**Background**

A hotel contractor refits guest rooms at a rate of 300 a year. Each room has a masonry recess beside the entrance, 1,390 mm wide, 2,200 mm high and 637 mm deep. It needs an open, built-in wardrobe with shelves and a hanging rail, which also houses a minibar and a safe. A joinery will supply one kit a room, and two fitters will install it.

**Goals**

- Hanging space for short clothes: 950 mm clear height, 500 mm clear depth, and 750 mm of free rail.
- A bedding compartment at least 300 mm high.
- Four separate places for shoes and folded clothes, each at least 550 mm wide and 200 mm high.
- Loads: 45 kg of clothes, 15 kg on each shelf, and 40 kg for the stocked minibar.
- First sag of a loaded shelf at most 1/240 of its span.
- Minibar base at least 500 mm above the floor; safe keypad between 1,000 and 1,400 mm.
- Both appliance doors open at least 85 degrees.

**Constraints**

- Minibar: 400 wide, 428 deep, 540 high, 230 V. It needs 50 mm of air behind it. It must come out for service with the safe in place, and a hand must reach its plug without moving it.
- Safe: 430 wide, 350 deep, 195 high, with four 9 mm holes in its back, 300 mm apart across and 110 mm in height. It must withstand a 1,000 N heave at its front edge.
- The plaster is ragged up to 50 mm from the recess's side and top edges, and must be hidden.
- The walls are not quite straight and the floor is not level. Power arrives through the rear wall.
- Indoor use, with damp coats and wet-mopped floors. White, easily wiped surfaces.
- A mid-priced product: cost matters, but so do looks after years of use.

The designer's answer:

### A square box in a recess that isn't square

I could make the boards wall to wall and scribe them on site. Then every room has its own boards, and repeated drilling programs are lost. Instead the carcass is the same for each room and smaller than the recess. It is 1,310 mm wide and 2,020 mm high inside, with 18 mm boards, so 1,346 mm over the sides. An 18 mm plywood strip, the side ground, slides in beside each side. That leaves 4 mm a side for shims.

The grounds and the base carry a flat trim frame. Its uprights are 90 mm wide and cover the wall by 56 mm, or 52 mm if the unit sits hard to one side. The header covers 80 mm above the recess.

Adjustable feet would leave the rear ones out of reach once the box is in. A separate softwood ladder, 63 mm high, is levelled while the recess is empty and screwed to its side walls. The box then slides onto it.

### Where the appliances leave room for clothes

Side by side, minibar and safe take 830 mm and leave 480 mm for clothes: too little. I put the safe above the minibar, at the right. From the left rail cup to the safe, less the centre hanger, 832 mm of rail stays free.

The deck's top is 581 mm above the floor. The minibar stands on it, and the keypad's middle comes at about 1,224 mm. Below the deck, a divider and two shelves make four cubbies 646 mm wide, 242 mm high below and 222 mm above.

### Boards that must not sag

I treat each board as a simple beam 562 mm deep and 18 mm thick (I = 273,000 mm⁴) and leave out the back's help. I round the loads up to 500 N on the rail, 450 N on the deck and 200 N on a shelf. Sag is 5WL³/384EI, with E about 2,500 N/mm² for MDF and 9,000 for birch plywood along its grain.

| Board | Option | Sag | Limit |
|---|---|---|---|
| Deck, 450 N | MDF, 1,310 mm span | 19 mm | 5.5 mm |
| Deck, 450 N | **MDF on the divider, 646 mm** | 2.3 mm | 2.7 mm |
| Top shelf, 200 N | MDF, 1,310 mm | 8.6 mm | 5.5 mm |
| Top shelf, 200 N | **birch plywood, 1,310 mm** | 2.4 mm | 5.5 mm |
| Cubby shelf, 200 N | **MDF, 646 mm** | 1.0 mm | 2.7 mm |

A divider up to the top shelf would cut the hanging space in two, so only that shelf gets plywood. The deck's 80 mm cable hole does little harm: even as long as the span, it would give 2.3 × 392/450 × 562/482 = 2.3 mm at the brief's 40 kg.

### A rail that spares the shelf

The rail is standard 30 x 15 mm oval tube, held in two end cups and a closed hanger under the top shelf. With a 2 mm steel wall its I is 12,600 mm⁴. Even without the hanger, 500 N spread over 1,300 mm gives 500 × 1,300 / 8 / 840 = 97 N/mm², or about 115 if it all hangs left of the safe, against a yield of 235.

Rail and shelf share the load by their stiffness at mid-span, 58 and 52 N/mm. The free rail would sag 5.4 mm, so the hanger takes 5.4 / (1/58 + 1/52), about 150 N. An aluminium tube of the same section would put about 230 N into the shelf. Steel wins. With all the clothes left of the safe, the free sag is 6.1 mm and the hanger's share about 170 N.

### A safe that hangs on masonry

Resting on the minibar, the safe would trap it. Screwed only to a 12 mm back, it would depend on that board. So four 7.5 x 150 concrete screws pass through safe, two softwood blocks, back and a packer, and go 59 mm into the wall. The wood is mainly pressed.

A 1,000 N heave acts 437 mm from the wall. Turning about the packer's edge, it pulls each of two screws with 1,000 × 437 / (2 × 152.5), about 1.4 kN. I expect such a screw to hold 4 kN or more in sound concrete, which needs a pull test in the real wall.

The safe hangs 5 mm clear of the minibar, so the minibar slides out. The blocks are 50 mm deep with 250 mm between them, and warm air rises there.

Blocks only as high as the safe would let the minibar be pushed against the back, and its 50 mm of air would be lost. So they are 500 mm long and reach 300 mm down behind the minibar, past the middle of its height, where they stop it. They end 240 mm above the deck, and the cord's loop lies below them.

The cord drops through an 80 mm hole in the deck to a socket in the upper right cubby, where the plug can be reached.

### Three backs, because of the sheet

A back 1,346 mm wide fits a 2,440 x 1,220 mm sheet only lengthwise, so none may be taller than 1,220 mm. Joints should lie on a board's edge. The deck and top shelf offer two, and with either one alone a back would still be too tall. I use both, with half-laps 18 mm high and one row of screws through both halves. The backs keep the box from racking.

### Materials and processes at 300 kits a year

| Pieces | Material | Process and what it asks |
|---|---|---|
| Sides, bottom, top, deck, divider, cubby shelves, backs | white melamine-faced, moisture-resistant MDF, 18 mm; backs 12 mm | CNC router; end holes in a jig, on the middle of the thickness |
| Top shelf | white-faced birch plywood, 18 mm | the same; face grain lengthwise |
| Edge bands | ABS, 2 mm | extruded strip, one section |
| Uprights, header, plinth | MDF, 12 mm, lacquered | routed; plain strips, front edges eased 1 mm |
| Base, head ground, anchor blocks | spruce | stock sections, crosscut and drilled |
| Side grounds, packer | softwood plywood | CNC router, one set-up |
| Rail | S235 steel, nickel-plated | stock tube, sawn square |

No tooling is needed beyond drilling jigs. Bought in are minibar, safe, rail fittings, grommet, socket, dowels, screws, washers, pins and caps.

The carcass is joined with 8 mm dowels, which locate and carry shear, and 5 x 50 screws from outside, which the recess hides. The wall screws' heads inside lie in the cubbies and bedding compartment, under caps.

### Order of assembly

1. Band the boards. Level the base and screw it to the walls.
2. Build the box in the room, lying down. Slide the rail through its hanger before the second side closes it in.
3. Turn the box over with a lifter; screw on backs, blocks and packer.
4. Stand it up and raise it with the lifter, slide it onto the base and screw it down.
5. Slide in the grounds, shim them, drill the walls through the holes and drive the wall screws.
6. Glue and pin the trim, 3 mm clear of the floor. Wire and fit the socket.
7. Drop the plug through the deck and push in the minibar as far as the blocks. Lay the safe on a 5 mm sheet on top, screw it to the wall and draw the sheet out.

### Check against the brief

| Target | Verdict |
|---|---|
| Hanging 950 high, 500 deep, 750 free rail | met: 1,085, 564 and 832 mm |
| Bedding 300 high | met: 352 mm |
| Four places, 550 x 200 | met: 646 x 222 mm at the smallest, 214 mm high under the grommet |
| 45 kg on the rail | tube met, about 115 N/mm² at worst with 500 N; cups and their screws to be tested |
| 40 kg on the deck, 15 kg on shelves | sag met; joints to be tested |
| Sag 1/240 | met under each board's own load; top shelf with a full rail 5.1 to 5.4 mm against 5.5 at the brief's loads: not shown, to be tested |
| Minibar base 500, keypad 1,000 to 1,400 | met: 581 and about 1,224 mm |
| Doors 85 degrees | met: minibar 98, safe 96 |
| Air, service, plug | met: 50 mm of air, kept by the blocks; 5 mm under the safe; plug in the cubby |
| Safe, 1,000 N | to be tested in the wall |
| Ragged plaster, 50 mm | met at 1,390 mm: 52 mm at worst; if a wall is over 2 mm hollow, the box must be centred |
| Crooked walls, sloping floor | base shimmed level; walls met only up to 4 mm a side |
| White, wipeable, damp use | white melamine and lacquer; swelling near the floor to be tested |
| Looks after years of use | not shown: creep of deck and top shelf to be worked out |
| Cost | not costed; kit and lifter to be priced before release |

Weak spots, all still open:

- With 200 N on the top shelf, 500 N on the rail and their own weights, I estimate 5.7 mm of sag at the front edge, against 5.5. A lip or thicker board would cure it, but would spoil the plain 18 mm edge. The brief's own 147 and 441 N are at most 0.88 of those loads; with about 1 mm from the weights themselves, that makes 1 + 0.88 × 4.7 = 5.1 mm. Clothes hung only left of the safe can add 0.3 mm, which leaves almost no margin. A loaded shelf must be measured; past 5.5 mm, it gets the lip or the thicker board.
- Only 4 mm a side is left for crooked walls. The recesses must be measured; tighter ones need thinner side grounds and a shorter base.
- The finished box weighs about 110 kg (0.15 m³ of board at 750 kg/m³), which is heavy for two fitters to stand up and slide onto the base. They turn, raise and set it with a lifter rated for 150 kg, which adds to the cost. The lifter must still be tried at a real recess before release.
- The minibar's door, pushed past 98 degrees, stops on the side's edge band. It needs a buffer there, not in the model yet, that still lets it open 85 degrees.

design.py (build123d, millimetres) builds the pieces and their assembly, and ends with product, the parts list, where each made piece names the folder of its shop programs. Its other words: bodies: what moves as one, the first standing still; joins: how the copies of a body hold; joints: a tree, each at 0 in the pose drawn; after: joints that move first; stops: copies that meet at the end of a range; cables: drawn only; order: each copy with the way it comes from, and how far; show: about six seconds of the product at work; stands: false if it is held, hung or bolted down; mounted: what a wall, door or bench holds; carries: the load of its use; yearly: how many are made in a year; spec: the ratings, loads, sizes and flows of such a product; aside: pushed off its place meanwhile. Part 1 of 2:

FILE: design.py
"""Built-in hotel wardrobe with a hanging rail, four cubbies, a minibar and a safe."""
from build123d import *


# Carcass, for a masonry recess 1390 wide and 2200 high. x = 0 is its middle, y = 0 its front edge, z = 0 the floor.
WIDTH, HEIGHT, DEPTH = 1310, 2020, 600  # inside
T = 18  # white-faced board: MDF, and plywood for the top shelf, which carries the rail
BAND, BAND_EASE = 2, 0.5  # ABS edge band
SETBACK = 36  # shelves, deck and divider behind the front edge
CUBBY_H, DECK_H, HANGING_H = 260, 500, 1150  # the first two: top faces above the bottom
BACK_T, VOID = 12, 25  # VOID: between the back and the wall
BASE_W, BASE_H = 38, 63  # softwood ladder, levelled and screwed to the walls before the carcass goes on
BASE_D = DEPTH - 50  # leaves room for a driver between the hold-down screws and the back
GROUND_T, GROUND_W = 18, 220  # plywood beside each side, shimmed to the wall from the front; it carries the trim
HALF, OUTER, BASE_HALF = WIDTH / 2, WIDTH / 2 + T, WIDTH / 2 + T + GROUND_T
FLOOR = BASE_H + T
SIDE_H, DIVIDER_H, CUBBY_W = HEIGHT + 2 * T, DECK_H - T, (WIDTH - T) / 2
BEARER_L, REAR_RAIL_Y = BASE_D - 2 * BASE_W, BASE_D - BASE_W / 2
BEARER_X = (BASE_W / 2 - BASE_HALF, 0, BASE_HALF - BASE_W / 2)
Z_BOTTOM, Z_CUBBY, Z_DECK = FLOOR - T / 2, FLOOR + CUBBY_H - T / 2, FLOOR + DECK_H - T / 2  # middle planes
Z_SHELF, Z_TOP = Z_DECK + HANGING_H + T, FLOOR + HEIGHT + T / 2
LEVELS = (Z_BOTTOM, Z_CUBBY, Z_DECK, Z_SHELF, Z_TOP)
Z_HEAD = BASE_H + SIDE_H  # the head ground lies on the carcass
LAP_Z = (Z_DECK, Z_SHELF)  # three backs, each within a sheet, are half-lapped on these boards' edges
BACK_SPANS = [(low - T / 2, high + T / 2) for low, high in zip((Z_BOTTOM, *LAP_Z), (*LAP_Z, Z_TOP))]

# Trim, glued and pinned to the grounds and the base. Uprights and header lap the wall round the recess.
TRIM_W, TRIM_T, TRIM_EASE, REVEAL = 90, 12, 1, 6
TRIM_TOP, FLOOR_GAP = 2280, 3  # the base carries the load, and the trim hangs clear
OPENING = WIDTH + 2 * REVEAL
TRIM_H, PLINTH_H, HEADER_H = TRIM_TOP - FLOOR_GAP, FLOOR - REVEAL - FLOOR_GAP, TRIM_TOP - FLOOR - HEIGHT - REVEAL

# Fixings, as (diameter, length). The carcass is dowelled, and screwed from outside
CARCASS_SCREW, BASE_SCREW, BACK_SCREW, FITTING_SCREW = (5, 50), (5, 80), (3.5, 35), (3.5, 16)
WALL_SCREW = (6, 100)  # concrete screw: no plug, and its 5 mm masonry drill passes the clearance holes
DOWEL, THROUGH_DOWEL, CAP = (8, 35), (8, 60), (20, 0.5)  # caps hide the screw heads inside
PIN, PIN_HEAD, PIN_SINK = (1.6, 40), (2.4, 1.5), 1  # punched under and filled
DOWEL_IN_FACE, DOWEL_PLAY, SPARE = 12, 0.1, 1  # SPARE: room left beyond an end
PILOT, CLEARANCE = {5: 3.5, 3.5: 2.5}, {6: 6.5, 5: 5.5, 3.5: 4}
SCREW_Y, DOWEL_Y = (112, 304, 528), (80, 560)  # on the 32 grid
BACK_X, BACK_Z = (-560, -280, 0, 280, 560), (160, 460, 760, 1160, 1560, 1830, 2030)
DIVIDER_BACK_Z = BACK_Z[:2]
BASE_SCREW_Z, HOLD_DOWN_X = (16, 47), (-420, -140, 140, 420)
WALL_Y, WALL_Z = 176, (270, 510, 1810)  # through side and ground
BASE_WALL_Y, BASE_WALL_Z = (-140, 140), 42  # through the outer bearers
PIN_X, PIN_Z = (-540, -180, 180, 540), range(150, TRIM_TOP, 400)

# The minibar's cord drops through the deck to a socket in the upper right cubby, where a hand reaches the plug
GROMMET_D, GROMMET_RIM, GROMMET_L, GROMMET_WALL, GROMMET_PLAY, GROMMET_BARB = 80, 88, 26, 1.5, 0.3, 0.8
GROMMET_Y, SOCKET_X, SOCKET_Z, SUPPLY_D = 540, 430, 450, 8
SOCKET_W, SOCKET_T, SOCKET_BOX, SOCKET_SCREW_PITCH = 80, 7, (58, 33), 62
SOCKET_HOLE = 68  # standard flush-box cut-out; the box goes in from the front with its cable fitted
SOCKET_WELL, PLUG_PIN, PLUG_PIN_PITCH = (39, 17.5), (4.8, 19), 19  # CEE 7/3 socket and CEE 7/7 plug
PLUG_D, PLUG_PROUD, SLEEVE_D, SLEEVE_L, SLEEVE_PROUD = 37, 25, 12, 40, 15
SOCKET_SCREW_AT = [(SOCKET_X + x * SOCKET_SCREW_PITCH / 2, SOCKET_Z + z * SOCKET_SCREW_PITCH / 2) for x in (-1, 1) for z in (-1, 1)]

# Rail and its fittings
RAIL_W, RAIL_H = 15, 30  # standard 30 x 15 oval wardrobe tube
RAIL_WALL = 2  # steel, stiff enough to leave only a third of the clothes to the hanger and the top shelf
RAIL_Y, RAIL_DROP, RAIL_PLAY = (SETBACK + DEPTH) / 2, 50, 0.3
Z_RAIL = Z_SHELF - T / 2 - RAIL_DROP
FITTING_WALL, CUP_H, CUP_D = 3, 48, 12
CUP_SCREW_Z = (-9, 23)  # 32 apart; the lower one, behind the rail
RAIL_L = WIDTH - 2 * FITTING_WALL - SPARE
HANGER_W, HANGER_L, HANGER_STEM, HANGER_SCREW_Y = 15, 46, (4, 16), (-16, 16)

# Minibar, from the middle of its door's front, on the deck
BAR_W, BAR_D, BAR_H, BAR_AT = 400, 428, 540, (431, 122, FLOOR + DECK_H)
FOOT_W, FOOT_L, FOOT_H, FOOT_Y = 32, 80, 12, (45, 375)
DOOR_H, DOOR_T, DOOR_R, GASKET_T, GASKET_W = 522, 45, 8, 8, 14
BAR_FRONT, BAR_MID = DOOR_T + GASKET_T, 275  # the cabinet's face; the height of the door's middle
WINDOW_W, WINDOW_H, BEVEL_W, BEVEL_D, GLASS_T = 310, 432, 22, 8, 16
GRIP, GRIP_Z, BLANK_D, BLANK_AT = (20, 22, 170), 285, 14, (-150, 247)
HINGE_PLATE, HINGE_Y, HINGE_HEAD = (26, 60, 3), 37, (12, 2)
BAR_PIVOT, PIVOT_D, PIVOT_L, PIVOT_PLAY, BAR_SWING = (182, 20), 6, 14, 0.2, 98.7
LINER_W, LINER_H, LINER_BACK, LINER_T, LINER_R = 326, 450, 278, 3, 10
CHEEK_Y, CHEEK_W, SLOT_Z, SLOT_H, SLOT_PITCH, SLOTS = 103, 8, 144, 6, 37, 7  # the racks slide in slots, which keep them from tipping
RACK_D, RACK_BAR, RACK_WIRE, RACK_PITCH = 150, 4, 3, 18
RACKS = ((56, 0), (103, 5))  # each rack's front, and its slot
FINS_W, FINS_H, FINS_D, FINS_Z, FIN_T, FIN_PITCH = 266, 165, 22, 325, 2, 14
FIN_SCREW_Z, FIN_SCREW_PITCH, TRAY, TRAY_Z = 62, (11 * FIN_PITCH, 42), (FINS_W, 28, 22), 313
VENT, VENT_D, VENT_Y, VENT_Z, VENT_PITCH, VENTS = (50, 8), 20, 370, (90, 331), 20, 5  # the right side's
CORD_D, CORD_X, CORD_Y, CORD_Z = 6, (590, 520, 320, 270), (588, 565), (640, 700)  # a slack loop, so that it pulls out

# Safe, from the middle of its lower front edge
SAFE_GAP = 5  # it hangs on the wall, clear of the minibar
SAFE_W, SAFE_D, SAFE_H, SAFE_AT = 430, 350, 195, (419, 200, BAR_AT[2] + BAR_H + SAFE_GAP)
SAFE_WALL, SAFE_RIM, SAFE_RECESS, LEAF_W, LEAF_H, LEAF_T, AJAR = 2, 18, 8, 390, 155, 4, 8
SAFE_PIVOT, BARREL_D, STOP_W, SAFE_SWING = (185, 18), 16, 22, 96
LOCK_X, LOCK_W, LOCK_H, LOCK_T = -185, 340, 135, 28
BOLT_D, BOLT_L, BOLT_PITCH, BOLT_BAR, BOLT_THROW, KNOB_TURN = 18, 40, 80, 3, 18, 90
FASCIA_X, FASCIA_W, FASCIA_H, FASCIA_T, BOSS_T, WELL = -166, 196, 82, 10, 15, 4
FIELD_R, FIELD_SEAM = 43, 2.5
KNOB_X, KNOB_D, KNOB_T, KNOB_GRIP = -133, 48, 9, (46, 12, 20)
COVER_X, COVER, KEYS_X, KEYS, KEY, KEY_PITCH = -64, (35, 15), -17, (3, 4), 12, 15
STUD_X, STUD_D, SPINDLE_D = (-92, 16), 4, 10  # behind the fascia

# Four concrete screws clamp the safe to the masonry, through two blocks, the back and a packer made up to the void as measured.
# The minibar's warm air rises between the blocks, which reach down behind it and keep it off the back
ANCHOR_X, ANCHOR_Z, ANCHOR_HOLE, ANCHOR_SCREW, ANCHOR_HEAD = (-150, 150), (-55, 55), 9, (7.5, 150), (13, 6)
WASHER_BORE, WASHER_D, WASHER_T = 8.4, 24, 2  # ISO 7093 M8
BLOCK_W, BLOCK_D, BLOCK_H, BLOCK_SCREW_Z, PACKER_W = 50, DEPTH - SAFE_AT[1] - SAFE_D, 500, (-25, 25), 400
Z_SAFE = SAFE_AT[2] + SAFE_H / 2
ANCHOR_AT, BLOCK_SCREW_AT = ([(SAFE_AT[0] + x, Z_SAFE + z) for x in ANCHOR_X for z in rows] for rows in (ANCHOR_Z, BLOCK_SCREW_Z))

LEFT, RIGHT, FRONT, REAR, DOWN, UP = (-1, 0, 0), (1, 0, 0), (0, -1, 0), (0, 1, 0), (0, 0, -1), (0, 0, 1)
C, LO, HI = Align.CENTER, Align.MIN, Align.MAX
HANDS = (-1, 1)


def seat(point, normal):
    return Plane(point, z_dir=normal).location


def bore(d, depth, normal, points):
    """Holes into the face that looks along normal."""
    with Locations([seat(p, normal) for p in points]):
        Hole(d / 2, depth)


def pilot(screw, grip, normal, points):
    """Pilot holes for a screw that first passes through grip."""
    bore(PILOT[screw[0]], screw[1] - grip + SPARE, normal, points)


def countersink(screw, depth, normal, points):
    with Locations([seat(p, normal) for p in points]):
        CounterSinkHole(CLEARANCE[screw[0]] / 2, screw[0], depth, 90)


def face_dowels(normal, points):
    bore(DOWEL[0], DOWEL_IN_FACE + SPARE, normal, points)


def end_dowels(normal, points):
    bore(DOWEL[0], DOWEL[1] - DOWEL_IN_FACE + SPARE, normal, points)


def end_joint(normal, reach):
    """The dowel and pilot holes in a board's end."""
    end = Vector(normal) * reach
    end_dowels(normal, [end + (0, y, 0) for y in DOWEL_Y])
    pilot(CARCASS_SCREW, T, normal, [end + (0, y, 0) for y in SCREW_Y])


def slab(width, height, front):
    """A board that reaches from its edge band to the back."""
    with Locations((0, DEPTH, 0)):
        Box(width, DEPTH - front - BAND, height, align=(C, HI, C))


def cross_board(front):
    """A board from side to side, drilled for the sides and the back."""
    slab(WIDTH, T, front)
    end_joint(LEFT, HALF)
    end_joint(RIGHT, HALF)
    pilot(BACK_SCREW, BACK_T, REAR, [(x, DEPTH, 0) for x in BACK_X])


def side(hand):
    """x = 0 is the inner face."""
    inward, outward = (-hand, 0, 0), (hand, 0, 0)
    with BuildPart() as p:
        with Locations((hand * T / 2, DEPTH, BASE_H)):
            Box(T, DEPTH - BAND, SIDE_H, align=(C, HI, LO))
        face_dowels(inward, [(0, y, z) for y in DOWEL_Y for z in LEVELS])
        countersink(CARCASS_SCREW, T, outward, [(hand * T, y, z) for y in SCREW_Y for z in LEVELS])
        countersink(WALL_SCREW, T, inward, [(0, WALL_Y, z) for z in WALL_Z])
        pilot(FITTING_SCREW, FITTING_WALL, inward, [(0, RAIL_Y, Z_RAIL + z) for z in CUP_SCREW_Z])
        pilot(BACK_SCREW, BACK_T, REAR, [(hand * T / 2, DEPTH, z) for z in BACK_Z])
    return p.part


def make_left_side():
    return side(-1)


def make_right_side():
    return side(1)


def make_top():
    with BuildPart() as p:
        cross_board(0)
    return p.part


def make_bottom():
    with BuildPart() as p:
        cross_board(0)
        face_dowels(UP, [(0, y, T / 2) for y in DOWEL_Y])
        countersink(CARCASS_SCREW, T, DOWN, [(0, y, -T / 2) for y in SCREW_Y])
        countersink(CARCASS_SCREW, T, UP, [(x, REAR_RAIL_Y, T / 2) for x in HOLD_DOWN_X])
    return p.part


def make_deck():
    with BuildPart() as p:
        cross_board(SETBACK)
        face_dowels(DOWN, [(0, y, -T / 2) for y in SCREW_Y])
        bore(GROMMET_D, T, UP, [(SOCKET_X, GROMMET_Y, T / 2)])
    return p.part


def make_top_shelf():
    with BuildPart() as p:
        cross_board(SETBACK)
        pilot(FITTING_SCREW, FITTING_WALL, DOWN, [(0, RAIL_Y + y, -T / 2) for y in HANGER_SCREW_Y])
    return p.part


def make_divider():
    middle = FLOOR + DIVIDER_H / 2
    with BuildPart() as p:
        slab(T, DIVIDER_H, SETBACK)
        end_joint(DOWN, DIVIDER_H / 2)
        end_dowels(UP, [(0, y, DIVIDER_H / 2) for y in SCREW_Y])
        bore(THROUGH_DOWEL[0], T, RIGHT, [(T / 2, y, Z_CUBBY - middle) for y in SCREW_Y])
        pilot(BACK_SCREW, BACK_T, REAR, [(0, DEPTH, z - middle) for z in DIVIDER_BACK_Z])
    return p.part


def make_cubby_shelf():
    """The right one; turned over, it is the left one."""
    with BuildPart() as p:
        slab(CUBBY_W, T, SETBACK)
        end_joint(RIGHT, CUBBY_W / 2)
        bore(THROUGH_DOWEL[0], (THROUGH_DOWEL[1] - T) / 2 + SPARE, LEFT, [(-CUBBY_W / 2, y, 0) for y in SCREW_Y])
    return p.part


def back_screws(low, high):
    """x and z of the backs' screws between two heights."""
    points = [(x, z) for x in BACK_X for z in (Z_BOTTOM, *LAP_Z, Z_TOP)]
    points += [(hand * (HALF + T / 2), z) for hand in HANDS for z in BACK_Z] + [(0, z) for z in DIVIDER_BACK_Z]
    return [(x, z) for x, z in points if low < z < high]


def back(span, rebated_y):
    """A back with its laps cut into the face at rebated_y. One row of screws passes through both halves of a lap."""
    low, high = span
    with Locations((0, 0, low)):
        Box(2 * OUTER, BACK_T, high - low, align=(C, LO, LO))
    with Locations([(0, rebated_y, z) for z in LAP_Z if low < z < high]):
        Box(2 * OUTER, BACK_T, T, mode=Mode.SUBTRACT)
    countersink(BACK_SCREW, BACK_T, REAR, [(x, BACK_T, z) for x, z in back_screws(low, high)])


def make_lower_back():
    with BuildPart() as p:
        back(BACK_SPANS[0], 0)
        bore(SOCKET_HOLE, BACK_T, FRONT, [(SOCKET_X, 0, SOCKET_Z)])
        pilot(FITTING_SCREW, SOCKET_T, FRONT, [(x, 0, z) for x, z in SOCKET_SCREW_AT])
    return p.part


def make_middle_back():
    with BuildPart() as p:
        back(BACK_SPANS[1], BACK_T)
        bore(ANCHOR_HOLE, BACK_T, REAR, [(x, BACK_T, z) for x, z in ANCHOR_AT])
        bore(CLEARANCE[BASE_SCREW[0]], BACK_T, REAR, [(x, BACK_T, z) for x, z in BLOCK_SCREW_AT])
    return p.part


def make_upper_back():
    with BuildPart() as p:
        back(BACK_SPANS[2], 0)
    return p.part


def band(length):
    with BuildPart() as p:
        Box(length, BAND, T, align=(C, LO, C))
        chamfer(p.edges().filter_by(Axis.X).group_by(Axis.Y)[0], BAND_EASE)
    return p.part


def make_long_band():
    return band(WIDTH)


def make_side_band():
    return band(SIDE_H)


def make_cubby_band():
    return band(CUBBY_W)


def make_divider_band():
    return band(DIVIDER_H)


def trim(width, height):
    """A strip with eased front edges."""
    with BuildPart() as p:
        Box(width, TRIM_T, height, align=(C, C, LO))
        chamfer(p.faces().sort_by(Axis.Y)[0].edges(), TRIM_EASE)
    return p.part


def make_upright():
    return trim(TRIM_W, TRIM_H)


def make_header():
    return trim(OPENING, HEADER_H)


def make_plinth():
    return trim(OPENING, PLINTH_H)


def ground(hand):
    """x = 0 is the face against the carcass. It stands on the base."""
    outward = (hand, 0, 0)
    with BuildPart() as p:
        with Locations((hand * GROUND_T / 2, 0, BASE_H)):
            Box(GROUND_T, GROUND_W, SIDE_H + BASE_H, align=(C, LO, LO))
        bore(CLEARANCE[WALL_SCREW[0]], GROUND_T, outward, [(hand * GROUND_T, WALL_Y, z) for z in WALL_Z])
        countersink(CARCASS_SCREW, GROUND_T, outward, [(hand * GROUND_T, BASE_W / 2, Z_HEAD + z) for z in BASE_SCREW_Z])
    return p.part


def make_left_ground():
    return ground(-1)


def make_right_ground():
    return ground(1)


def make_head_ground():
    with BuildPart() as p:
        Box(2 * OUTER, BASE_W, BASE_H, align=(C, C, LO))
        for end in HANDS:
            pilot(CARCASS_SCREW, GROUND_T, (end, 0, 0), [(end * OUTER, 0, z) for z in BASE_SCREW_Z])
    return p.part


def base_rail(outward):
    Box(2 * BASE_HALF, BASE_W, BASE_H, align=(C, C, LO))
    countersink(BASE_SCREW, BASE_W, outward, [(x, outward[1] * BASE_W / 2, z) for x in BEARER_X for z in BASE_SCREW_Z])


def make_front_base_rail():
    with BuildPart() as p:
        base_rail(FRONT)
    return p.part


def make_rear_base_rail():
    with BuildPart() as p:
        base_rail(REAR)
        pilot(CARCASS_SCREW, T, UP, [(x, 0, BASE_H) for x in HOLD_DOWN_X])
    return p.part


def make_bearer():
    """The right one; turned round, it is the left one. The middle one's wall holes stay empty."""
    with BuildPart() as p:
        Box(BASE_W, BEARER_L, BASE_H, align=(C, C, LO))
        for end in HANDS:
            pilot(BASE_SCREW, BASE_W, (0, end, 0), [(0, end * BEARER_L / 2, z) for z in BASE_SCREW_Z])
        countersink(WALL_SCREW, BASE_W, LEFT, [(-BASE_W / 2, y, BASE_WALL_Z) for y in BASE_WALL_Y])
    return p.part


def make_packer():
    with BuildPart() as p:
        with Locations((SAFE_AT[0], 0, Z_SAFE)):
            Box(PACKER_W, VOID, SAFE_H, align=(C, LO, C))
        bore(ANCHOR_HOLE, VOID, REAR, [(x, VOID, z) for x, z in ANCHOR_AT])
        countersink(BASE_SCREW, VOID, REAR, [(x, VOID, z) for x, z in BLOCK_SCREW_AT])
    return p.part


def make_anchor_block():
    with BuildPart() as p:
        with Locations((0, 0, SAFE_H / 2)):  # level with the safe's top
            Box(BLOCK_W, BLOCK_D, BLOCK_H, align=(C, HI, HI))
        pilot(BASE_SCREW, VOID + BACK_T, REAR, [(0, 0, z) for z in BLOCK_SCREW_Z])
        bore(ANCHOR_HOLE, BLOCK_D, REAR, [(0, 0, z) for z in ANCHOR_Z])
    return p.part


def oval(grow=0, mode=Mode.ADD):
    """The rail's section, grown all round."""
    SlotOverall(RAIL_H + 2 * grow, RAIL_W + 2 * grow, rotation=90, mode=mode)


def make_rail():
    with BuildPart() as p:
        with BuildSketch(Plane.YZ):
            oval()
            oval(-RAIL_WALL, Mode.SUBTRACT)
        extrude(amount=RAIL_L / 2, both=True)
    return p.part


# Bought fittings
def make_rail_cup():
    """End support for standard 30 x 15 oval tube, which lies in its U."""
    wide, low = RAIL_W + 2 * FITTING_WALL, -RAIL_H / 2 - FITTING_WALL
    with BuildPart() as p:
        with BuildSketch(Plane.YZ):
            with Locations((0, low + CUP_H / 2)):
                SlotOverall(CUP_H, wide, rotation=90)
        extrude(amount=FITTING_WALL)
        with BuildSketch(Plane.YZ):
            oval(FITTING_WALL)
            with Locations((0, RAIL_PLAY)):
                oval(RAIL_PLAY, Mode.SUBTRACT)
            with Locations((0, (RAIL_H - RAIL_W) / 2)):
                Rectangle(wide, RAIL_H, align=(C, LO), mode=Mode.SUBTRACT)
        extrude(amount=CUP_D)
        countersink(FITTING_SCREW, FITTING_WALL, RIGHT, [(FITTING_WALL, 0, z) for z in CUP_SCREW_Z])
    return p.part


def make_hanger():
    """Centre support for 30 x 15 oval tube."""
    with BuildPart() as p:
        Box(*HANGER_STEM, RAIL_DROP, align=(C, C, LO))
        with BuildSketch(Plane.XY.offset(RAIL_DROP)):
            SlotOverall(HANGER_L, HANGER_W, rotation=90)
        extrude(amount=-FITTING_WALL)
        with BuildSketch(Plane.YZ):
            oval(FITTING_WALL)
        extrude(amount=HANGER_W / 2, both=True)
        with BuildSketch(Plane.YZ):
            with Locations((0, RAIL_PLAY)):
                oval(RAIL_PLAY)
        extrude(amount=HANGER_W / 2, both=True, mode=Mode.SUBTRACT)
        countersink(FITTING_SCREW, FITTING_WALL, DOWN, [(0, y, RAIL_DROP - FITTING_WALL) for y in HANGER_SCREW_Y])
    return p.part

def make_grommet():
    """Its slit sleeve snaps under the deck."""
    r, catch = GROMMET_D / 2 - GROMMET_PLAY, -T - 2 * GROMMET_PLAY
    with BuildPart() as p:
        with BuildSketch(Plane.XZ):
            Polygon((r - GROMMET_WALL, GROMMET_WALL), (r - GROMMET_WALL, -GROMMET_L), (r - GROMMET_PLAY, -GROMMET_L),
                    (GROMMET_D / 2 + GROMMET_BARB, catch), (r, catch), (r, 0),
                    (GROMMET_RIM / 2, 0), (GROMMET_RIM / 2, GROMMET_WALL), align=None)
        revolve(axis=Axis.Z)
        with PolarLocations(r, 8):
            Box(4 * GROMMET_WALL, 2, GROMMET_L, align=(C, C, HI), mode=Mode.SUBTRACT)
    return p.part

def plug_pins(mode):
    with Locations((0, 0, SOCKET_T - SOCKET_WELL[1])), GridLocations(PLUG_PIN_PITCH, 0, 2, 1):
        Cylinder(PLUG_PIN[0] / 2, PLUG_PIN[1], align=(C, C, HI), mode=mode)


def make_socket():
    """z = 0 is the back's face. The closed box behind it holds the terminals and the cable clamp."""
    with BuildPart() as p:
        with BuildSketch():
            RectangleRounded(SOCKET_W, SOCKET_W, 4)
        extrude(amount=SOCKET_T)
        Cylinder(SOCKET_BOX[0] / 2, SOCKET_BOX[1], align=(C, C, HI))
        bore(*SOCKET_WELL, UP, [(0, 0, SOCKET_T)])
        plug_pins(Mode.SUBTRACT)
        countersink(FITTING_SCREW, SOCKET_T, UP, [(x - SOCKET_X, z - SOCKET_Z, SOCKET_T) for x, z in SOCKET_SCREW_AT])
    return p.part


def make_plug():
    with BuildPart() as p:
        with Locations((0, 0, SOCKET_T + PLUG_PROUD)):
            Cylinder(PLUG_D / 2, PLUG_PROUD + SOCKET_WELL[1], align=(C, C, HI))
        fillet(p.edges().sort_by(Axis.Z)[-1], 3)
        with Locations(seat((0, 0, SOCKET_T + SLEEVE_PROUD), REAR)):
            Cylinder(SLEEVE_D / 2, SLEEVE_L, align=(C, C, LO))
        plug_pins(Mode.ADD)
    return p.part


def make_screw(d, length):
    """Countersunk screw with a cross recess."""
    with BuildPart() as p:
        with BuildSketch(Plane.XZ):
            Polygon((0, 0), (0, -length), (d / 2, 1.2 * d - length), (d / 2, -d / 2), (d, 0), align=None)
        revolve(axis=Axis.Z)
        with PolarLocations(0, 2, angular_range=180):
            Box(d, d / 5, d / 3, align=(C, C, HI), mode=Mode.SUBTRACT)
    return p.part


def make_anchor_screw():
    (d, length), (across_flats, head_h) = ANCHOR_SCREW, ANCHOR_HEAD
    with BuildPart() as p:
        with BuildSketch():
            RegularPolygon(across_flats / 2, 6, major_radius=False)
        extrude(amount=head_h)
        Cylinder(d / 2, length, align=(C, C, HI))
    return p.part


def make_anchor_washer():
    with BuildPart() as p:
        Cylinder(WASHER_D / 2, WASHER_T, align=(C, C, LO))
        Hole(WASHER_BORE / 2)
    return p.part


def make_pin():
    with BuildPart() as p:
        for d, length in (PIN, PIN_HEAD):
            Cylinder(d / 2, length, align=(C, C, HI))
    return p.part


def make_cap():
    with BuildPart() as p:
        Cylinder(CAP[0] / 2, CAP[1], align=(C, C, LO))
    return p.part


def make_dowel(d, length):
    with BuildPart() as p:  # fluted, and drawn smooth
        Cylinder((d - DOWEL_PLAY) / 2, length)
        chamfer(p.edges().filter_by(GeomType.CIRCLE), 1)
    return p.part


# The bought minibar. Its cooling circuit stays undrawn.
def bar_face(y):
    """A plane that looks to the front, its origin at the door's middle."""
    return Plane((0, y, BAR_MID), x_dir=RIGHT, z_dir=FRONT)


def liner_outline():
    RectangleRounded(LINER_W + 2 * LINER_T, LINER_H + 2 * LINER_T, LINER_R + LINER_T)


def pivot_ends(pivot, middle, height):
    """The lower and upper end of a door's hinge line, each with the way that it looks."""
    return [((*pivot, middle + way * height / 2), (0, 0, way)) for way in HANDS]


def make_minibar_cabinet():
    with BuildPart() as p:
        with Locations((0, BAR_FRONT, FOOT_H)):
            Box(BAR_W, BAR_D - BAR_FRONT, BAR_H - FOOT_H, align=(C, LO, LO))
        fillet(p.edges().filter_by(Axis.Y).group_by(Axis.Z)[-1], 4)
        with BuildSketch(bar_face(BAR_FRONT)):
            liner_outline()
        extrude(amount=BAR_FRONT - LINER_BACK - LINER_T, mode=Mode.SUBTRACT)
        with BuildSketch([Plane.YZ.offset(hand * BAR_W / 2) for hand in HANDS]):  # vents into the cooling bay, drawn blind
            with Locations([(VENT_Y, z) for z in VENT_Z]), GridLocations(0, VENT_PITCH, 1, VENTS):
                SlotOverall(*VENT)
        extrude(amount=VENT_D, both=True, mode=Mode.SUBTRACT)
        with BuildSketch():  # feet; the front ones reach under the door
            with Locations([(hand * (BAR_W - FOOT_W) / 2, y) for hand in HANDS for y in FOOT_Y]):
                RectangleRounded(FOOT_W, FOOT_L, 6)
        extrude(amount=FOOT_H)
        with BuildSketch(Plane.XY.offset(BAR_H)):
            with Locations((BAR_PIVOT[0], HINGE_Y)):
                RectangleRounded(*HINGE_PLATE[:2], DOOR_R)
        extrude(amount=-HINGE_PLATE[2])
        with Locations((*BAR_PIVOT, BAR_H)):  # the head of the upper pivot
            Cylinder(HINGE_HEAD[0] / 2, HINGE_HEAD[1], align=(C, C, LO))
        with Locations((*BAR_PIVOT, FOOT_H)):  # the collar that carries the door
            Cylinder(PIVOT_D, BAR_MID - DOOR_H / 2 - FOOT_H, align=(C, C, LO))
        with Locations([seat(*end) for end in pivot_ends(BAR_PIVOT, BAR_MID, DOOR_H + 4)]):
            Cylinder(PIVOT_D / 2, PIVOT_L, align=(C, C, HI))
    return p.part


def make_minibar_liner():
    with BuildPart() as p:
        with BuildSketch(bar_face(BAR_FRONT)):
            liner_outline()
        extrude(amount=BAR_FRONT - LINER_BACK - LINER_T)
        offset(amount=-LINER_T, openings=p.faces().sort_by(Axis.Y)[0])
        with Locations((0, CHEEK_Y, 0)), GridLocations(LINER_W - CHEEK_W, 0, 2, 1):
            with Locations((0, 0, BAR_MID)):
                Box(CHEEK_W, LINER_BACK - CHEEK_Y, LINER_H - LINER_R, align=(C, LO, C))
            with Locations([(0, 0, SLOT_Z + i * SLOT_PITCH) for i in range(SLOTS)]):
                Box(CHEEK_W, LINER_BACK - CHEEK_Y, SLOT_H, align=(C, LO, LO), mode=Mode.SUBTRACT)
        with Locations((0, LINER_BACK, TRAY_Z)):
            Box(*TRAY, align=(C, HI, HI))
    return p.part


def make_minibar_fins():
    with BuildPart() as p:
        Box(FINS_W, FIN_T, FINS_H, align=(C, HI, LO))
        with GridLocations(FIN_PITCH, 0, FINS_W // FIN_PITCH, 1):
            Box(FIN_T, FINS_D, FINS_H, align=(C, HI, LO))
        with Locations(Plane.XZ), Locations((0, FIN_SCREW_Z)), GridLocations(*FIN_SCREW_PITCH, 2, 2):
            Cylinder(4, FINS_D, align=(C, C, LO))  # capped screws
    return p.part


def make_minibar_rack():
    with BuildPart() as p:
        with Locations((0, RACK_D / 2, RACK_BAR / 2)):
            with GridLocations(0, RACK_D / 2 - RACK_BAR, 1, 3):
                Cylinder(RACK_WIRE / 2, LINER_W - 2 - RACK_BAR, rotation=(0, 90, 0))
            with GridLocations(LINER_W - 2 - RACK_BAR, 0, 2, 1):  # runners
                Cylinder(RACK_BAR / 2, RACK_D, rotation=(90, 0, 0))
        with Locations((0, RACK_D / 2, RACK_BAR)), GridLocations(RACK_PITCH, 0, LINER_W // RACK_PITCH, 1):
            Cylinder(RACK_WIRE / 2, RACK_D, rotation=(90, 0, 0))
    return p.part


def make_minibar_door():
    with BuildPart() as p:
        with BuildSketch(bar_face(0)):
            RectangleRounded(BAR_W, DOOR_H, DOOR_R)
        extrude(amount=-DOOR_T)
        fillet(p.faces().sort_by(Axis.Y)[0].edges(), 6)
        with BuildSketch(bar_face(0)):
            Rectangle(WINDOW_W + 2 * BEVEL_W, WINDOW_H + 2 * BEVEL_W)
        with BuildSketch(bar_face(BEVEL_D)):
            Rectangle(WINDOW_W, WINDOW_H)
        loft(mode=Mode.SUBTRACT)
        with BuildSketch(bar_face(0)):
            Rectangle(WINDOW_W, WINDOW_H)
        extrude(amount=-DOOR_T, mode=Mode.SUBTRACT)
        with BuildSketch(bar_face(DOOR_T)):  # the soft magnetic gasket, drawn squeezed and as part of the door
            RectangleRounded(2 * BAR_PIVOT[0], LINER_H + 2 * (LINER_T + GASKET_W), GASKET_W + LINER_T)
            offset(amount=-GASKET_W, mode=Mode.SUBTRACT)
        extrude(amount=-GASKET_T)
        with Locations((-BAR_W / 2, DOOR_T / 2, GRIP_Z)):
            Box(*GRIP, mode=Mode.SUBTRACT)
        with Locations(bar_face(0)), Locations(BLANK_AT):  # the plug in the lock hole
            Cylinder(BLANK_D / 2, 3)
        for point, way in pivot_ends(BAR_PIVOT, BAR_MID, DOOR_H):
            bore(PIVOT_D + PIVOT_PLAY, PIVOT_L, way, [point])
    return p.part


def make_minibar_glass():
    with BuildPart() as p:
        with BuildSketch(bar_face(BEVEL_D + 1)):  # two sealed panes, drawn as one
            Rectangle(WINDOW_W, WINDOW_H)
        extrude(amount=-GLASS_T)
    return p.part


# The bought safe, with its door shut. The inside of its lock stays undrawn.
def safe_face(proud):
    """A plane so far before the door's face, its origin at the door's middle."""
    return Plane((0, SAFE_RECESS - proud, SAFE_H / 2), x_dir=RIGHT, z_dir=FRONT)


BOLT_FACE = safe_face(-LEAF_T - LOCK_T / 2).location * Pos(LOCK_X, 0) * Rot(Y=-90)


def make_safe_body():
    with BuildPart() as p:
        Box(SAFE_W, SAFE_D, SAFE_H, align=(C, LO, LO))
        fillet(p.edges().filter_by(Axis.Y), 2 * SAFE_WALL)
        with BuildSketch(safe_face(0)):
            RectangleRounded(SAFE_W - 2 * SAFE_WALL, SAFE_H - 2 * SAFE_WALL, SAFE_WALL)
        extrude(amount=SAFE_RECESS + SAFE_WALL - SAFE_D, mode=Mode.SUBTRACT)
        with BuildSketch(safe_face(0)):
            Rectangle(SAFE_W - 2 * SAFE_RIM, SAFE_H - 2 * SAFE_RIM)
        extrude(amount=SAFE_RECESS, mode=Mode.SUBTRACT)
        with Locations((SAFE_WALL - SAFE_W / 2, SAFE_RECESS + LEAF_T, SAFE_H / 2)):  # the stop; the bolts go behind it
            Box(STOP_W, SAFE_WALL, LEAF_H, align=(LO, LO, C))
        with Locations([seat(*end) for end in pivot_ends(SAFE_PIVOT, SAFE_H / 2, LEAF_H)]):  # hinge posts
            Cylinder(PIVOT_D, (SAFE_H - LEAF_H) / 2 - SAFE_WALL, align=(C, C, LO))
            Cylinder(PIVOT_D / 2, PIVOT_L - 1, align=(C, C, HI))
        bore(ANCHOR_HOLE, SAFE_WALL, REAR, [(x, SAFE_D, SAFE_H / 2 + z) for x in ANCHOR_X for z in ANCHOR_Z])
    return p.part


def make_safe_door():
    with BuildPart() as p:
        with BuildSketch(safe_face(0)):
            Rectangle(LEAF_W, LEAF_H)
        extrude(amount=-LEAF_T)
        with Locations(safe_face(-LEAF_T)), Locations((LOCK_X + LOCK_W / 2, 0)):  # lock case
            Box(LOCK_W, LOCK_H, LOCK_T, align=(C, C, HI))
            Box(LOCK_W - 2 * LEAF_T, LOCK_H - 2 * LEAF_T, LOCK_T - 1, align=(C, C, HI), mode=Mode.SUBTRACT)
        with Locations(BOLT_FACE), GridLocations(0, BOLT_PITCH, 1, 2):
            Hole((BOLT_D + PIVOT_PLAY) / 2, LEAF_T)
        with Locations(safe_face(0)):
            with Locations([(x, 0) for x in STUD_X]):
                Hole(STUD_D / 2, LEAF_T)
            with Locations((KNOB_X, 0)):
                Hole((SPINDLE_D + PIVOT_PLAY) / 2, LEAF_T)
        with Locations((*SAFE_PIVOT, SAFE_H / 2)):
            Cylinder(BARREL_D / 2, LEAF_H)
        for point, way in pivot_ends(SAFE_PIVOT, SAFE_H / 2, LEAF_H):
            bore(PIVOT_D + PIVOT_PLAY, PIVOT_L, way, [point])
    return p.part


def make_safe_bolts():
    with BuildPart() as p:  # two bolts on a bar, which the knob throws through the lock
        with GridLocations(0, BOLT_PITCH, 1, 2):
            Cylinder(BOLT_D / 2, BOLT_L, align=(C, C, HI))
        chamfer(p.edges().group_by(Axis.Z)[-1], 2)
        with Locations((0, 0, -BOLT_L)):
            Box(BOLT_D + 2, BOLT_PITCH + BOLT_D + 2, BOLT_BAR, align=(C, C, HI))
    return p.part


def keypad_outline():
    with Locations((KEYS_X, 0)):
        RectangleRounded(*[n * KEY_PITCH + 2 for n in KEYS], 3)


def key_outlines(size):
    with Locations((KEYS_X, 0)), GridLocations(KEY_PITCH, KEY_PITCH, *KEYS):
        RectangleRounded(size, size, 2)


def cover_outline():
    with Locations((COVER_X, 0)):
        SlotOverall(*COVER)


def headed_pin(d, length):
    """A pin that points down, with a head that holds it behind the door's plate."""
    Cylinder(d / 2, length, align=(C, C, HI))
    with Locations((0, 0, -length)):
        Cylinder(d, 2, align=(C, C, HI))


def make_safe_fascia():
    with BuildPart() as p:
        with BuildSketch(safe_face(0)) as outline:
            with Locations((FASCIA_X + FASCIA_W - FASCIA_H / 2, 0)):
                Rectangle(FASCIA_W - FASCIA_H / 2, FASCIA_H, align=(HI, C))
                Circle(FASCIA_H / 2)
        extrude(amount=FASCIA_T)
        with BuildSketch(safe_face(FASCIA_T)):  # raised field round the knob
            with Locations((KNOB_X, 0)):
                Circle(FIELD_R)
                Rectangle(FASCIA_W, FASCIA_H, align=(HI, C))
            add(outline.sketch_local, mode=Mode.INTERSECT)
        extrude(amount=BOSS_T - FASCIA_T)
        with BuildSketch(safe_face(FASCIA_T)):  # the seam between that field and the keypad's panel
            with Locations((KNOB_X, 0)):
                Circle(FIELD_R + FIELD_SEAM)
                Circle(FIELD_R, mode=Mode.SUBTRACT)
                Rectangle(FASCIA_W, FASCIA_W, align=(HI, C), mode=Mode.SUBTRACT)
        extrude(amount=-WELL, mode=Mode.SUBTRACT)
        with BuildSketch(safe_face(FASCIA_T)):
            key_outlines(KEY + 1)
            cover_outline()
        extrude(amount=-WELL, mode=Mode.SUBTRACT)
        with BuildSketch(safe_face(0)):  # room for the key mat
            keypad_outline()
        extrude(amount=FASCIA_T - WELL, mode=Mode.SUBTRACT)
        with Locations(safe_face(BOSS_T)), Locations((KNOB_X, 0)):
            CounterBoreHole((SPINDLE_D + PIVOT_PLAY) / 2, KNOB_D / 2 + 2, WELL, BOSS_T)
        with Locations(safe_face(0)), Locations([(x, 0) for x in STUD_X]):
            headed_pin(STUD_D, LEAF_T)
    return p.part


def make_safe_keypad():
    with BuildPart() as p:
        with BuildSketch(safe_face(0)):
            keypad_outline()
        extrude(amount=FASCIA_T - WELL)
        with BuildSketch(safe_face(FASCIA_T - WELL)):
            key_outlines(KEY)
        extrude(amount=WELL + 2)
    return p.part


def make_safe_key_cover():
    with BuildPart() as p:
        with BuildSketch(safe_face(FASCIA_T - WELL)):
            cover_outline()
        extrude(amount=WELL + 2)
        fillet(p.faces().sort_by(Axis.Y)[0].edges(), 2)
    return p.part


def make_safe_knob():
    with BuildPart() as p:
        Cylinder(KNOB_D / 2, KNOB_T, align=(C, C, LO))
        fillet(p.edges().sort_by(Axis.Z)[-1], 3)
        with BuildSketch():
            SlotOverall(*KNOB_GRIP[:2])
        extrude(amount=KNOB_GRIP[2])
        fillet(p.faces().sort_by(Axis.Z)[-1].edges(), 3)
        headed_pin(SPINDLE_D, BOSS_T - WELL + LEAF_T + PIVOT_PLAY)
    return p.part


# Where the fixings go: (place, the copies that each sits in)
SIDES = {-1: "Left side-1", 1: "Right side-1"}
GROUNDS = {-1: "Left ground-1", 1: "Right ground-1"}
BOARDS = {hand: ("Bottom-1", f"Cubby shelf-{n}", "Deck-1", "Top shelf-1", "Top-1") for n, hand in enumerate(HANDS, 1)}
SINK = DOWEL[1] / 2 - DOWEL_IN_FACE  # of a dowel's middle, behind the board's end
DOWELS = [(seat((hand * (HALF - SINK), y, z), RIGHT), board, SIDES[hand])
          for hand in HANDS for z, board in zip(LEVELS, BOARDS[hand]) for y in DOWEL_Y]
DOWELS += [(Pos(0, y, FLOOR + SINK), "Divider-1", "Bottom-1") for y in DOWEL_Y]
DOWELS += [(Pos(0, y, FLOOR + DIVIDER_H - SINK), "Divider-1", "Deck-1") for y in SCREW_Y]
THROUGH_DOWELS = [(seat((0, y, Z_CUBBY), RIGHT), "Divider-1", "Cubby shelf-1", "Cubby shelf-2") for y in SCREW_Y]
CARCASS_SCREWS = [(seat((hand * OUTER, y, z), (hand, 0, 0)), board, SIDES[hand])
                  for hand in HANDS for z, board in zip(LEVELS, BOARDS[hand]) for y in SCREW_Y]
CARCASS_SCREWS += [(seat((0, y, BASE_H), DOWN), "Divider-1", "Bottom-1") for y in SCREW_Y]
HOLD_DOWNS = [(Pos(x, REAR_RAIL_Y, FLOOR), "Bottom-1", "Rear base rail-1") for x in HOLD_DOWN_X]
CARCASS_SCREWS += HOLD_DOWNS
CARCASS_SCREWS += [(seat((hand * BASE_HALF, BASE_W / 2, Z_HEAD + z), (hand, 0, 0)), GROUNDS[hand]) for hand in HANDS for z in BASE_SCREW_Z]
BASE_SCREWS = [(seat((x, y, z), way), rail) for y, way, rail in ((0, FRONT, "Front base rail-1"), (BASE_D, REAR, "Rear base rail-1"))
               for x in BEARER_X for z in BASE_SCREW_Z]
BASE_SCREWS += [(seat((x, DEPTH + BACK_T + VOID, z), REAR), "Packer-1") for x, z in BLOCK_SCREW_AT]
BACK_SCREWS = [(seat((x, DEPTH + BACK_T, z), REAR),) for x, z in back_screws(BASE_H, Z_HEAD)]
WALL_SCREWS = [(seat((hand * HALF, WALL_Y, z), (-hand, 0, 0)), SIDES[hand]) for hand in HANDS for z in WALL_Z]
CAPS = [row[:2] for row in WALL_SCREWS + HOLD_DOWNS]
WALL_SCREWS += [(seat((hand * (BASE_HALF - BASE_W), BASE_D / 2 + y, BASE_WALL_Z), (-hand, 0, 0)), f"Bearer-{2 + hand}")
                for hand in HANDS for y in BASE_WALL_Y]
ANCHOR_WASHERS = [(seat((x, DEPTH - BLOCK_D - SAFE_WALL, z), FRONT),) for x, z in ANCHOR_AT]
ANCHOR_SCREWS = [(place * Pos(Z=WASHER_T),) for place, in ANCHOR_WASHERS]
PIN_AT = [(hand * (OUTER + GROUND_T / 2), z) for hand in HANDS for z in PIN_Z]
PIN_AT += [(x, z + BASE_H / 2) for x in PIN_X for z in (0, Z_HEAD)]
PINS = [(seat((x, PIN_SINK - TRIM_T, z), FRONT),) for x, z in PIN_AT]
FITTING_SCREWS = [(seat((hand * (HALF - FITTING_WALL), RAIL_Y, Z_RAIL + z), (-hand, 0, 0)), SIDES[hand]) for hand in HANDS for z in CUP_SCREW_Z]
FITTING_SCREWS += [(seat((0, RAIL_Y + y, Z_RAIL + RAIL_DROP - FITTING_WALL), DOWN), "Top shelf-1") for y in HANGER_SCREW_Y]
FITTING_SCREWS += [(seat((x, DEPTH - SOCKET_T, z), FRONT), "Socket-1") for x, z in SOCKET_SCREW_AT]
FIXINGS = {"Dowel": DOWELS, "Through dowel": THROUGH_DOWELS, "Carcass screw": CARCASS_SCREWS, "Base screw": BASE_SCREWS,
           "Back screw": BACK_SCREWS, "Wall screw": WALL_SCREWS, "Fitting screw": FITTING_SCREWS,
           "Anchor screw": ANCHOR_SCREWS, "Anchor washer": ANCHOR_WASHERS, "Pin": PINS, "Cap": CAPS}

BAR, SAFE, SOCKET = Pos(BAR_AT), Pos(SAFE_AT), Pos(SOCKET_X, DEPTH, SOCKET_Z) * Rot(X=90)
SAFE_DOOR = SAFE * Pos(*SAFE_PIVOT) * Rot(Z=AJAR) * Pos(*SAFE_PIVOT).inverse()
KNOB = SAFE_DOOR * safe_face(BOSS_T - WELL).location * Pos(KNOB_X, 0)
BOLTS = SAFE_DOOR * BOLT_FACE


def copies(piece, rows):
    return [row[0] * piece for row in rows]

if __name__ == "__main__":
    cubby_shelf, upright, bearer, cup, rack = make_cubby_shelf(), make_upright(), make_bearer(), make_rail_cup(), make_minibar_rack()
    long_band, side_band, cubby_band = make_long_band(), make_side_band(), make_cubby_band()
    cubby_x, upright_x = (CUBBY_W + T) / 2, (OPENING + TRIM_W) / 2
    assembly = Compound(children=[
        Pos(0, BASE_W / 2, 0) * make_front_base_rail(),  # Front base rail-1
        Pos(0, REAR_RAIL_Y, 0) * make_rear_base_rail(),  # Rear base rail-1

        *[Pos(x, BASE_D / 2, 0) * Rot(Z=180 if x < 0 else 0) * bearer for x in BEARER_X],  # Bearer
        Pos(-HALF, 0, 0) * make_left_side(),  # Left side-1
        Pos(HALF, 0, 0) * make_right_side(),  # Right side-1
        Pos(0, 0, Z_BOTTOM) * make_bottom(),  # Bottom-1
        Pos(0, 0, Z_DECK) * make_deck(),  # Deck-1
        Pos(0, 0, Z_SHELF) * make_top_shelf(),  # Top shelf-1
        Pos(0, 0, Z_TOP) * make_top(),  # Top-1
        Pos(0, 0, FLOOR + DIVIDER_H / 2) * make_divider(),  # Divider-1
        Pos(-cubby_x, 0, Z_CUBBY) * Rot(Y=180) * cubby_shelf,  # Cubby shelf-1
        Pos(cubby_x, 0, Z_CUBBY) * cubby_shelf,  # Cubby shelf-2
        Pos(0, DEPTH, 0) * make_lower_back(),  # Lower back-1
        Pos(0, DEPTH, 0) * make_middle_back(),  # Middle back-1
        Pos(0, DEPTH, 0) * make_upper_back(),  # Upper back-1
        *[Pos(0, y, z) * long_band for y, z in ((0, Z_BOTTOM), (SETBACK, Z_DECK), (SETBACK, Z_SHELF), (0, Z_TOP))],  # Long band
        *[Pos(hand * (HALF + T / 2), 0, BASE_H + SIDE_H / 2) * Rot(Y=90) * side_band for hand in HANDS],  # Side band
        *[Pos(hand * cubby_x, SETBACK, Z_CUBBY) * cubby_band for hand in HANDS],  # Cubby band
        Pos(0, SETBACK, FLOOR + DIVIDER_H / 2) * Rot(Y=90) * make_divider_band(),  # Divider band-1
        Pos(-OUTER, 0, 0) * make_left_ground(),  # Left ground-1
        Pos(OUTER, 0, 0) * make_right_ground(),  # Right ground-1
        Pos(0, BASE_W / 2, Z_HEAD) * make_head_ground(),  # Head ground-1
        *[Pos(hand * upright_x, -TRIM_T / 2, FLOOR_GAP) * upright for hand in HANDS],  # Upright
        Pos(0, -TRIM_T / 2, TRIM_TOP - HEADER_H) * make_header(),  # Header-1
        Pos(0, -TRIM_T / 2, FLOOR_GAP) * make_plinth(),  # Plinth-1
        Pos(0, DEPTH + BACK_T, 0) * make_packer(),  # Packer-1
        *[Pos(SAFE_AT[0] + x, DEPTH, Z_SAFE) * make_anchor_block() for x in ANCHOR_X],  # Anchor block
        Pos(0, RAIL_Y, Z_RAIL) * make_rail(),  # Rail-1
        Pos(-HALF, RAIL_Y, Z_RAIL) * cup,  # Rail cup-1
        Pos(HALF, RAIL_Y, Z_RAIL) * Rot(Z=180) * cup,  # Rail cup-2
        Pos(0, RAIL_Y, Z_RAIL) * make_hanger(),  # Hanger-1
        Pos(SOCKET_X, GROMMET_Y, Z_DECK + T / 2) * make_grommet(),  # Grommet-1
        SOCKET * make_socket(),  # Socket-1
        SOCKET * make_plug(),  # Plug-1
        *copies(make_dowel(*DOWEL), DOWELS),  # Dowel
        *copies(make_dowel(*THROUGH_DOWEL), THROUGH_DOWELS),  # Through dowel
        *copies(make_screw(*CARCASS_SCREW), CARCASS_SCREWS),  # Carcass screw
        *copies(make_screw(*BASE_SCREW), BASE_SCREWS),  # Base screw
        *copies(make_screw(*BACK_SCREW), BACK_SCREWS),  # Back screw
        *copies(make_screw(*WALL_SCREW), WALL_SCREWS),  # Wall screw
        *copies(make_screw(*FITTING_SCREW), FITTING_SCREWS),  # Fitting screw
        *copies(make_anchor_screw(), ANCHOR_SCREWS),  # Anchor screw
        *copies(make_anchor_washer(), ANCHOR_WASHERS),  # Anchor washer
        *copies(make_pin(), PINS),  # Pin
        *copies(make_cap(), CAPS),  # Cap
        BAR * make_minibar_cabinet(),  # Minibar cabinet-1
        BAR * make_minibar_liner(),  # Minibar liner-1
        BAR * Pos(0, LINER_BACK, FINS_Z) * make_minibar_fins(),  # Minibar fins-1
        *[BAR * Pos(0, y, SLOT_Z + slot * SLOT_PITCH) * rack for y, slot in RACKS],  # Minibar rack
        BAR * make_minibar_door(),  # Minibar door-1
        BAR * make_minibar_glass(),  # Minibar glass-1
        SAFE * make_safe_body(),  # Safe body-1
        SAFE_DOOR * make_safe_door(),  # Safe door-1
        SAFE_DOOR * make_safe_fascia(),  # Safe fascia-1
        SAFE_DOOR * make_safe_keypad(),  # Safe keypad-1
        SAFE_DOOR * make_safe_key_cover(),  # Safe key cover-1
        KNOB * make_safe_knob(),  # Safe knob-1
        BOLTS * make_safe_bolts(),  # Safe bolts-1
    ])


def made(material, finish, *names):
    return {name: {"folder": name.lower().replace(" ", "_"), "material": material, "finish": finish} for name in names}


def bought(name, material, finish, **more):
    return {"bought": name, "material": material, "finish": finish, **more}


def fixings(kind, *between):
    """The copies of a kind of fixing that sit in all these copies."""
    return [f"{kind}-{n}" for n, row in enumerate(FIXINGS[kind], 1) if set(between) <= set(row[1:])]


def put(names, way=UP, travel=100):
    return {"put": [names] if isinstance(names, str) else names, "from": way, "travel": travel}


def banded(board, *steps):
    """A board that gets its edge band and fittings aside."""
    return {"group": board, "steps": [put(board), put(BANDS[board], FRONT), *steps]}


def dowelled(board, *hands):
    return [put(fixings("Dowel", board, SIDES[hand]), (hand, 0, 0)) for hand in hands]


WHITE = "#f1ebdf"
MINIBAR = "glass-door absorption minibar 30 l, 230 V 65 W, with thermostat and cord"
HOTEL_SAFE = f"keypad hotel safe {SAFE_W} x {SAFE_D} x {SAFE_H}, with cells"
BANDS = {"Bottom-1": "Long band-1", "Deck-1": "Long band-2", "Top shelf-1": "Long band-3", "Top-1": "Long band-4",
         "Left side-1": "Side band-1", "Right side-1": "Side band-2", "Divider-1": "Divider band-1",
         "Cubby shelf-1": "Cubby band-1", "Cubby shelf-2": "Cubby band-2"}
BAR_FIXED = ["Minibar cabinet-1", "Minibar liner-1", "Minibar fins-1", "Minibar rack-1", "Minibar rack-2"]
BAR_DOOR = ["Minibar door-1", "Minibar glass-1"]
SAFE_LEAF = ["Safe door-1", "Safe fascia-1", "Safe keypad-1", "Safe key cover-1"]
SAFE_MOVING = [*SAFE_LEAF, "Safe knob-1", "Safe bolts-1"]

product = {
    "name": "Built-in hotel wardrobe",
    "yearly": 300,
    "pieces": {
        # The MDF is a moisture-resistant grade, and "plastic" on a board is the melamine face that it is sold with
        **made("MDF", f"{WHITE} plastic", "Left side", "Right side", "Bottom", "Deck", "Top", "Divider",
               "Cubby shelf", "Lower back", "Middle back", "Upper back"),
        **made("plywood", f"{WHITE} plastic", "Top shelf"),
        **made("ABS", f"{WHITE} plastic", "Long band", "Side band", "Cubby band", "Divider band"),
        **made("MDF", f"{WHITE} paint", "Upright", "Header", "Plinth"),
        **made("spruce", "spruce", "Front base rail", "Rear base rail", "Bearer", "Head ground", "Anchor block"),
        **made("plywood", "plywood", "Left ground", "Right ground", "Packer"),
        **made("mild steel S235", "nickel", "Rail"),
        "Rail cup": bought("end support for 30 x 15 oval wardrobe rail", "zinc", "nickel"),
        "Hanger": bought("centre support for 30 x 15 oval wardrobe rail", "zinc", "nickel"),
        "Grommet": bought(f"cable grommet {GROMMET_D}", "ABS", "white plastic"),
        "Socket": bought("flush furniture socket outlet CEE 7/3, 230 V 16 A, with terminal box and cable clamp", "PC V0", "white plastic", grams=90),
        "Plug": bought("angled earthed plug CEE 7/7, moulded on its cord", "PVC", "black plastic"),
        **{name: bought(f"fluted beech dowel {d} x {length}", "beech", "beech")
           for name, (d, length) in (("Dowel", DOWEL), ("Through dowel", THROUGH_DOWEL))},
        **{f"{name} screw": {"bought": f"WOOD {d}x{length}"} for name, (d, length) in (
            ("Carcass", CARCASS_SCREW), ("Base", BASE_SCREW), ("Back", BACK_SCREW), ("Fitting", FITTING_SCREW))},
        "Wall screw": bought("countersunk concrete screw {} x {}".format(*WALL_SCREW), "bolt steel 23MnB4", "zinc steel"),
        "Anchor screw": bought("hexagon head concrete screw {} x {}".format(*ANCHOR_SCREW), "bolt steel 23MnB4", "zinc steel"),
        "Anchor washer": bought("large washer ISO 7093 M8", "steel DC01", "zinc steel"),
        "Pin": bought("lost-head nail {} x {}".format(*PIN), "cold-heading steel C10C", "zinc steel"),
        "Cap": bought(f"self-adhesive cover cap {CAP[0]}", "PVC", f"{WHITE} plastic"),
        # Each appliance is one bought unit; its parts are named for their main material
        "Minibar cabinet": bought(MINIBAR, "steel DC01", "#26221f paint", grams=14000),
        "Minibar liner": bought(MINIBAR, "ABS", "#dcd8d2 plastic", grams=1200),
        "Minibar fins": bought(MINIBAR, "aluminium 6063-T6", "#e4dfd6 paint", grams=700),
        "Minibar rack": bought(MINIBAR, "mild steel S235", "#c4bfba paint", grams=250),
        "Minibar door": bought(MINIBAR, "ABS", "#1c1918 plastic", grams=1300),
        "Minibar glass": bought(MINIBAR, "glass", "clear", grams=2700),
        "Safe body": bought(HOTEL_SAFE, "steel DC01", "#2a2525 paint", grams=7500),
        "Safe door": bought(HOTEL_SAFE, "steel DC01", "#2a2525 paint", grams=2800),
        "Safe fascia": bought(HOTEL_SAFE, "ABS", "#b4afac plastic", grams=80),
        "Safe keypad": bought(HOTEL_SAFE, "silicone", "#e6e0dc plastic", grams=10),
        "Safe key cover": bought(HOTEL_SAFE, "ABS", "#3a3636 plastic", grams=2),
        "Safe knob": bought(HOTEL_SAFE, "ABS", "chrome", grams=20),
        "Safe bolts": bought(HOTEL_SAFE, "free-cutting steel 11SMnPb30", "chrome", grams=240),
    },
    "bodies": {"carcass": ["Bottom-1"], "minibar door": BAR_DOOR, "safe door": SAFE_LEAF, "knob": ["Safe knob-1"], "bolts": ["Safe bolts-1"]},
    "joins": [
        *[[f"{kind}-{n}", board, "glue"] for kind in ("Dowel", "Through dowel", "Cap")
          for n, row in enumerate(FIXINGS[kind], 1) for board in row[1:]],
        *[[strip, board, "glue"] for board, strip in BANDS.items()],
        ["Upright-1", "Left ground-1", "glue"], ["Upright-2", "Right ground-1", "glue"],
        ["Header-1", "Head ground-1", "glue"], ["Plinth-1", "Front base rail-1", "glue"],
        ["Grommet-1", "Deck-1", "snap"],
        ["Plug-1", "Socket-1", "press"],  # pushed into the socket's sprung contacts by hand
        ["Minibar cabinet-1", "Deck-1", "rests"],
    ],
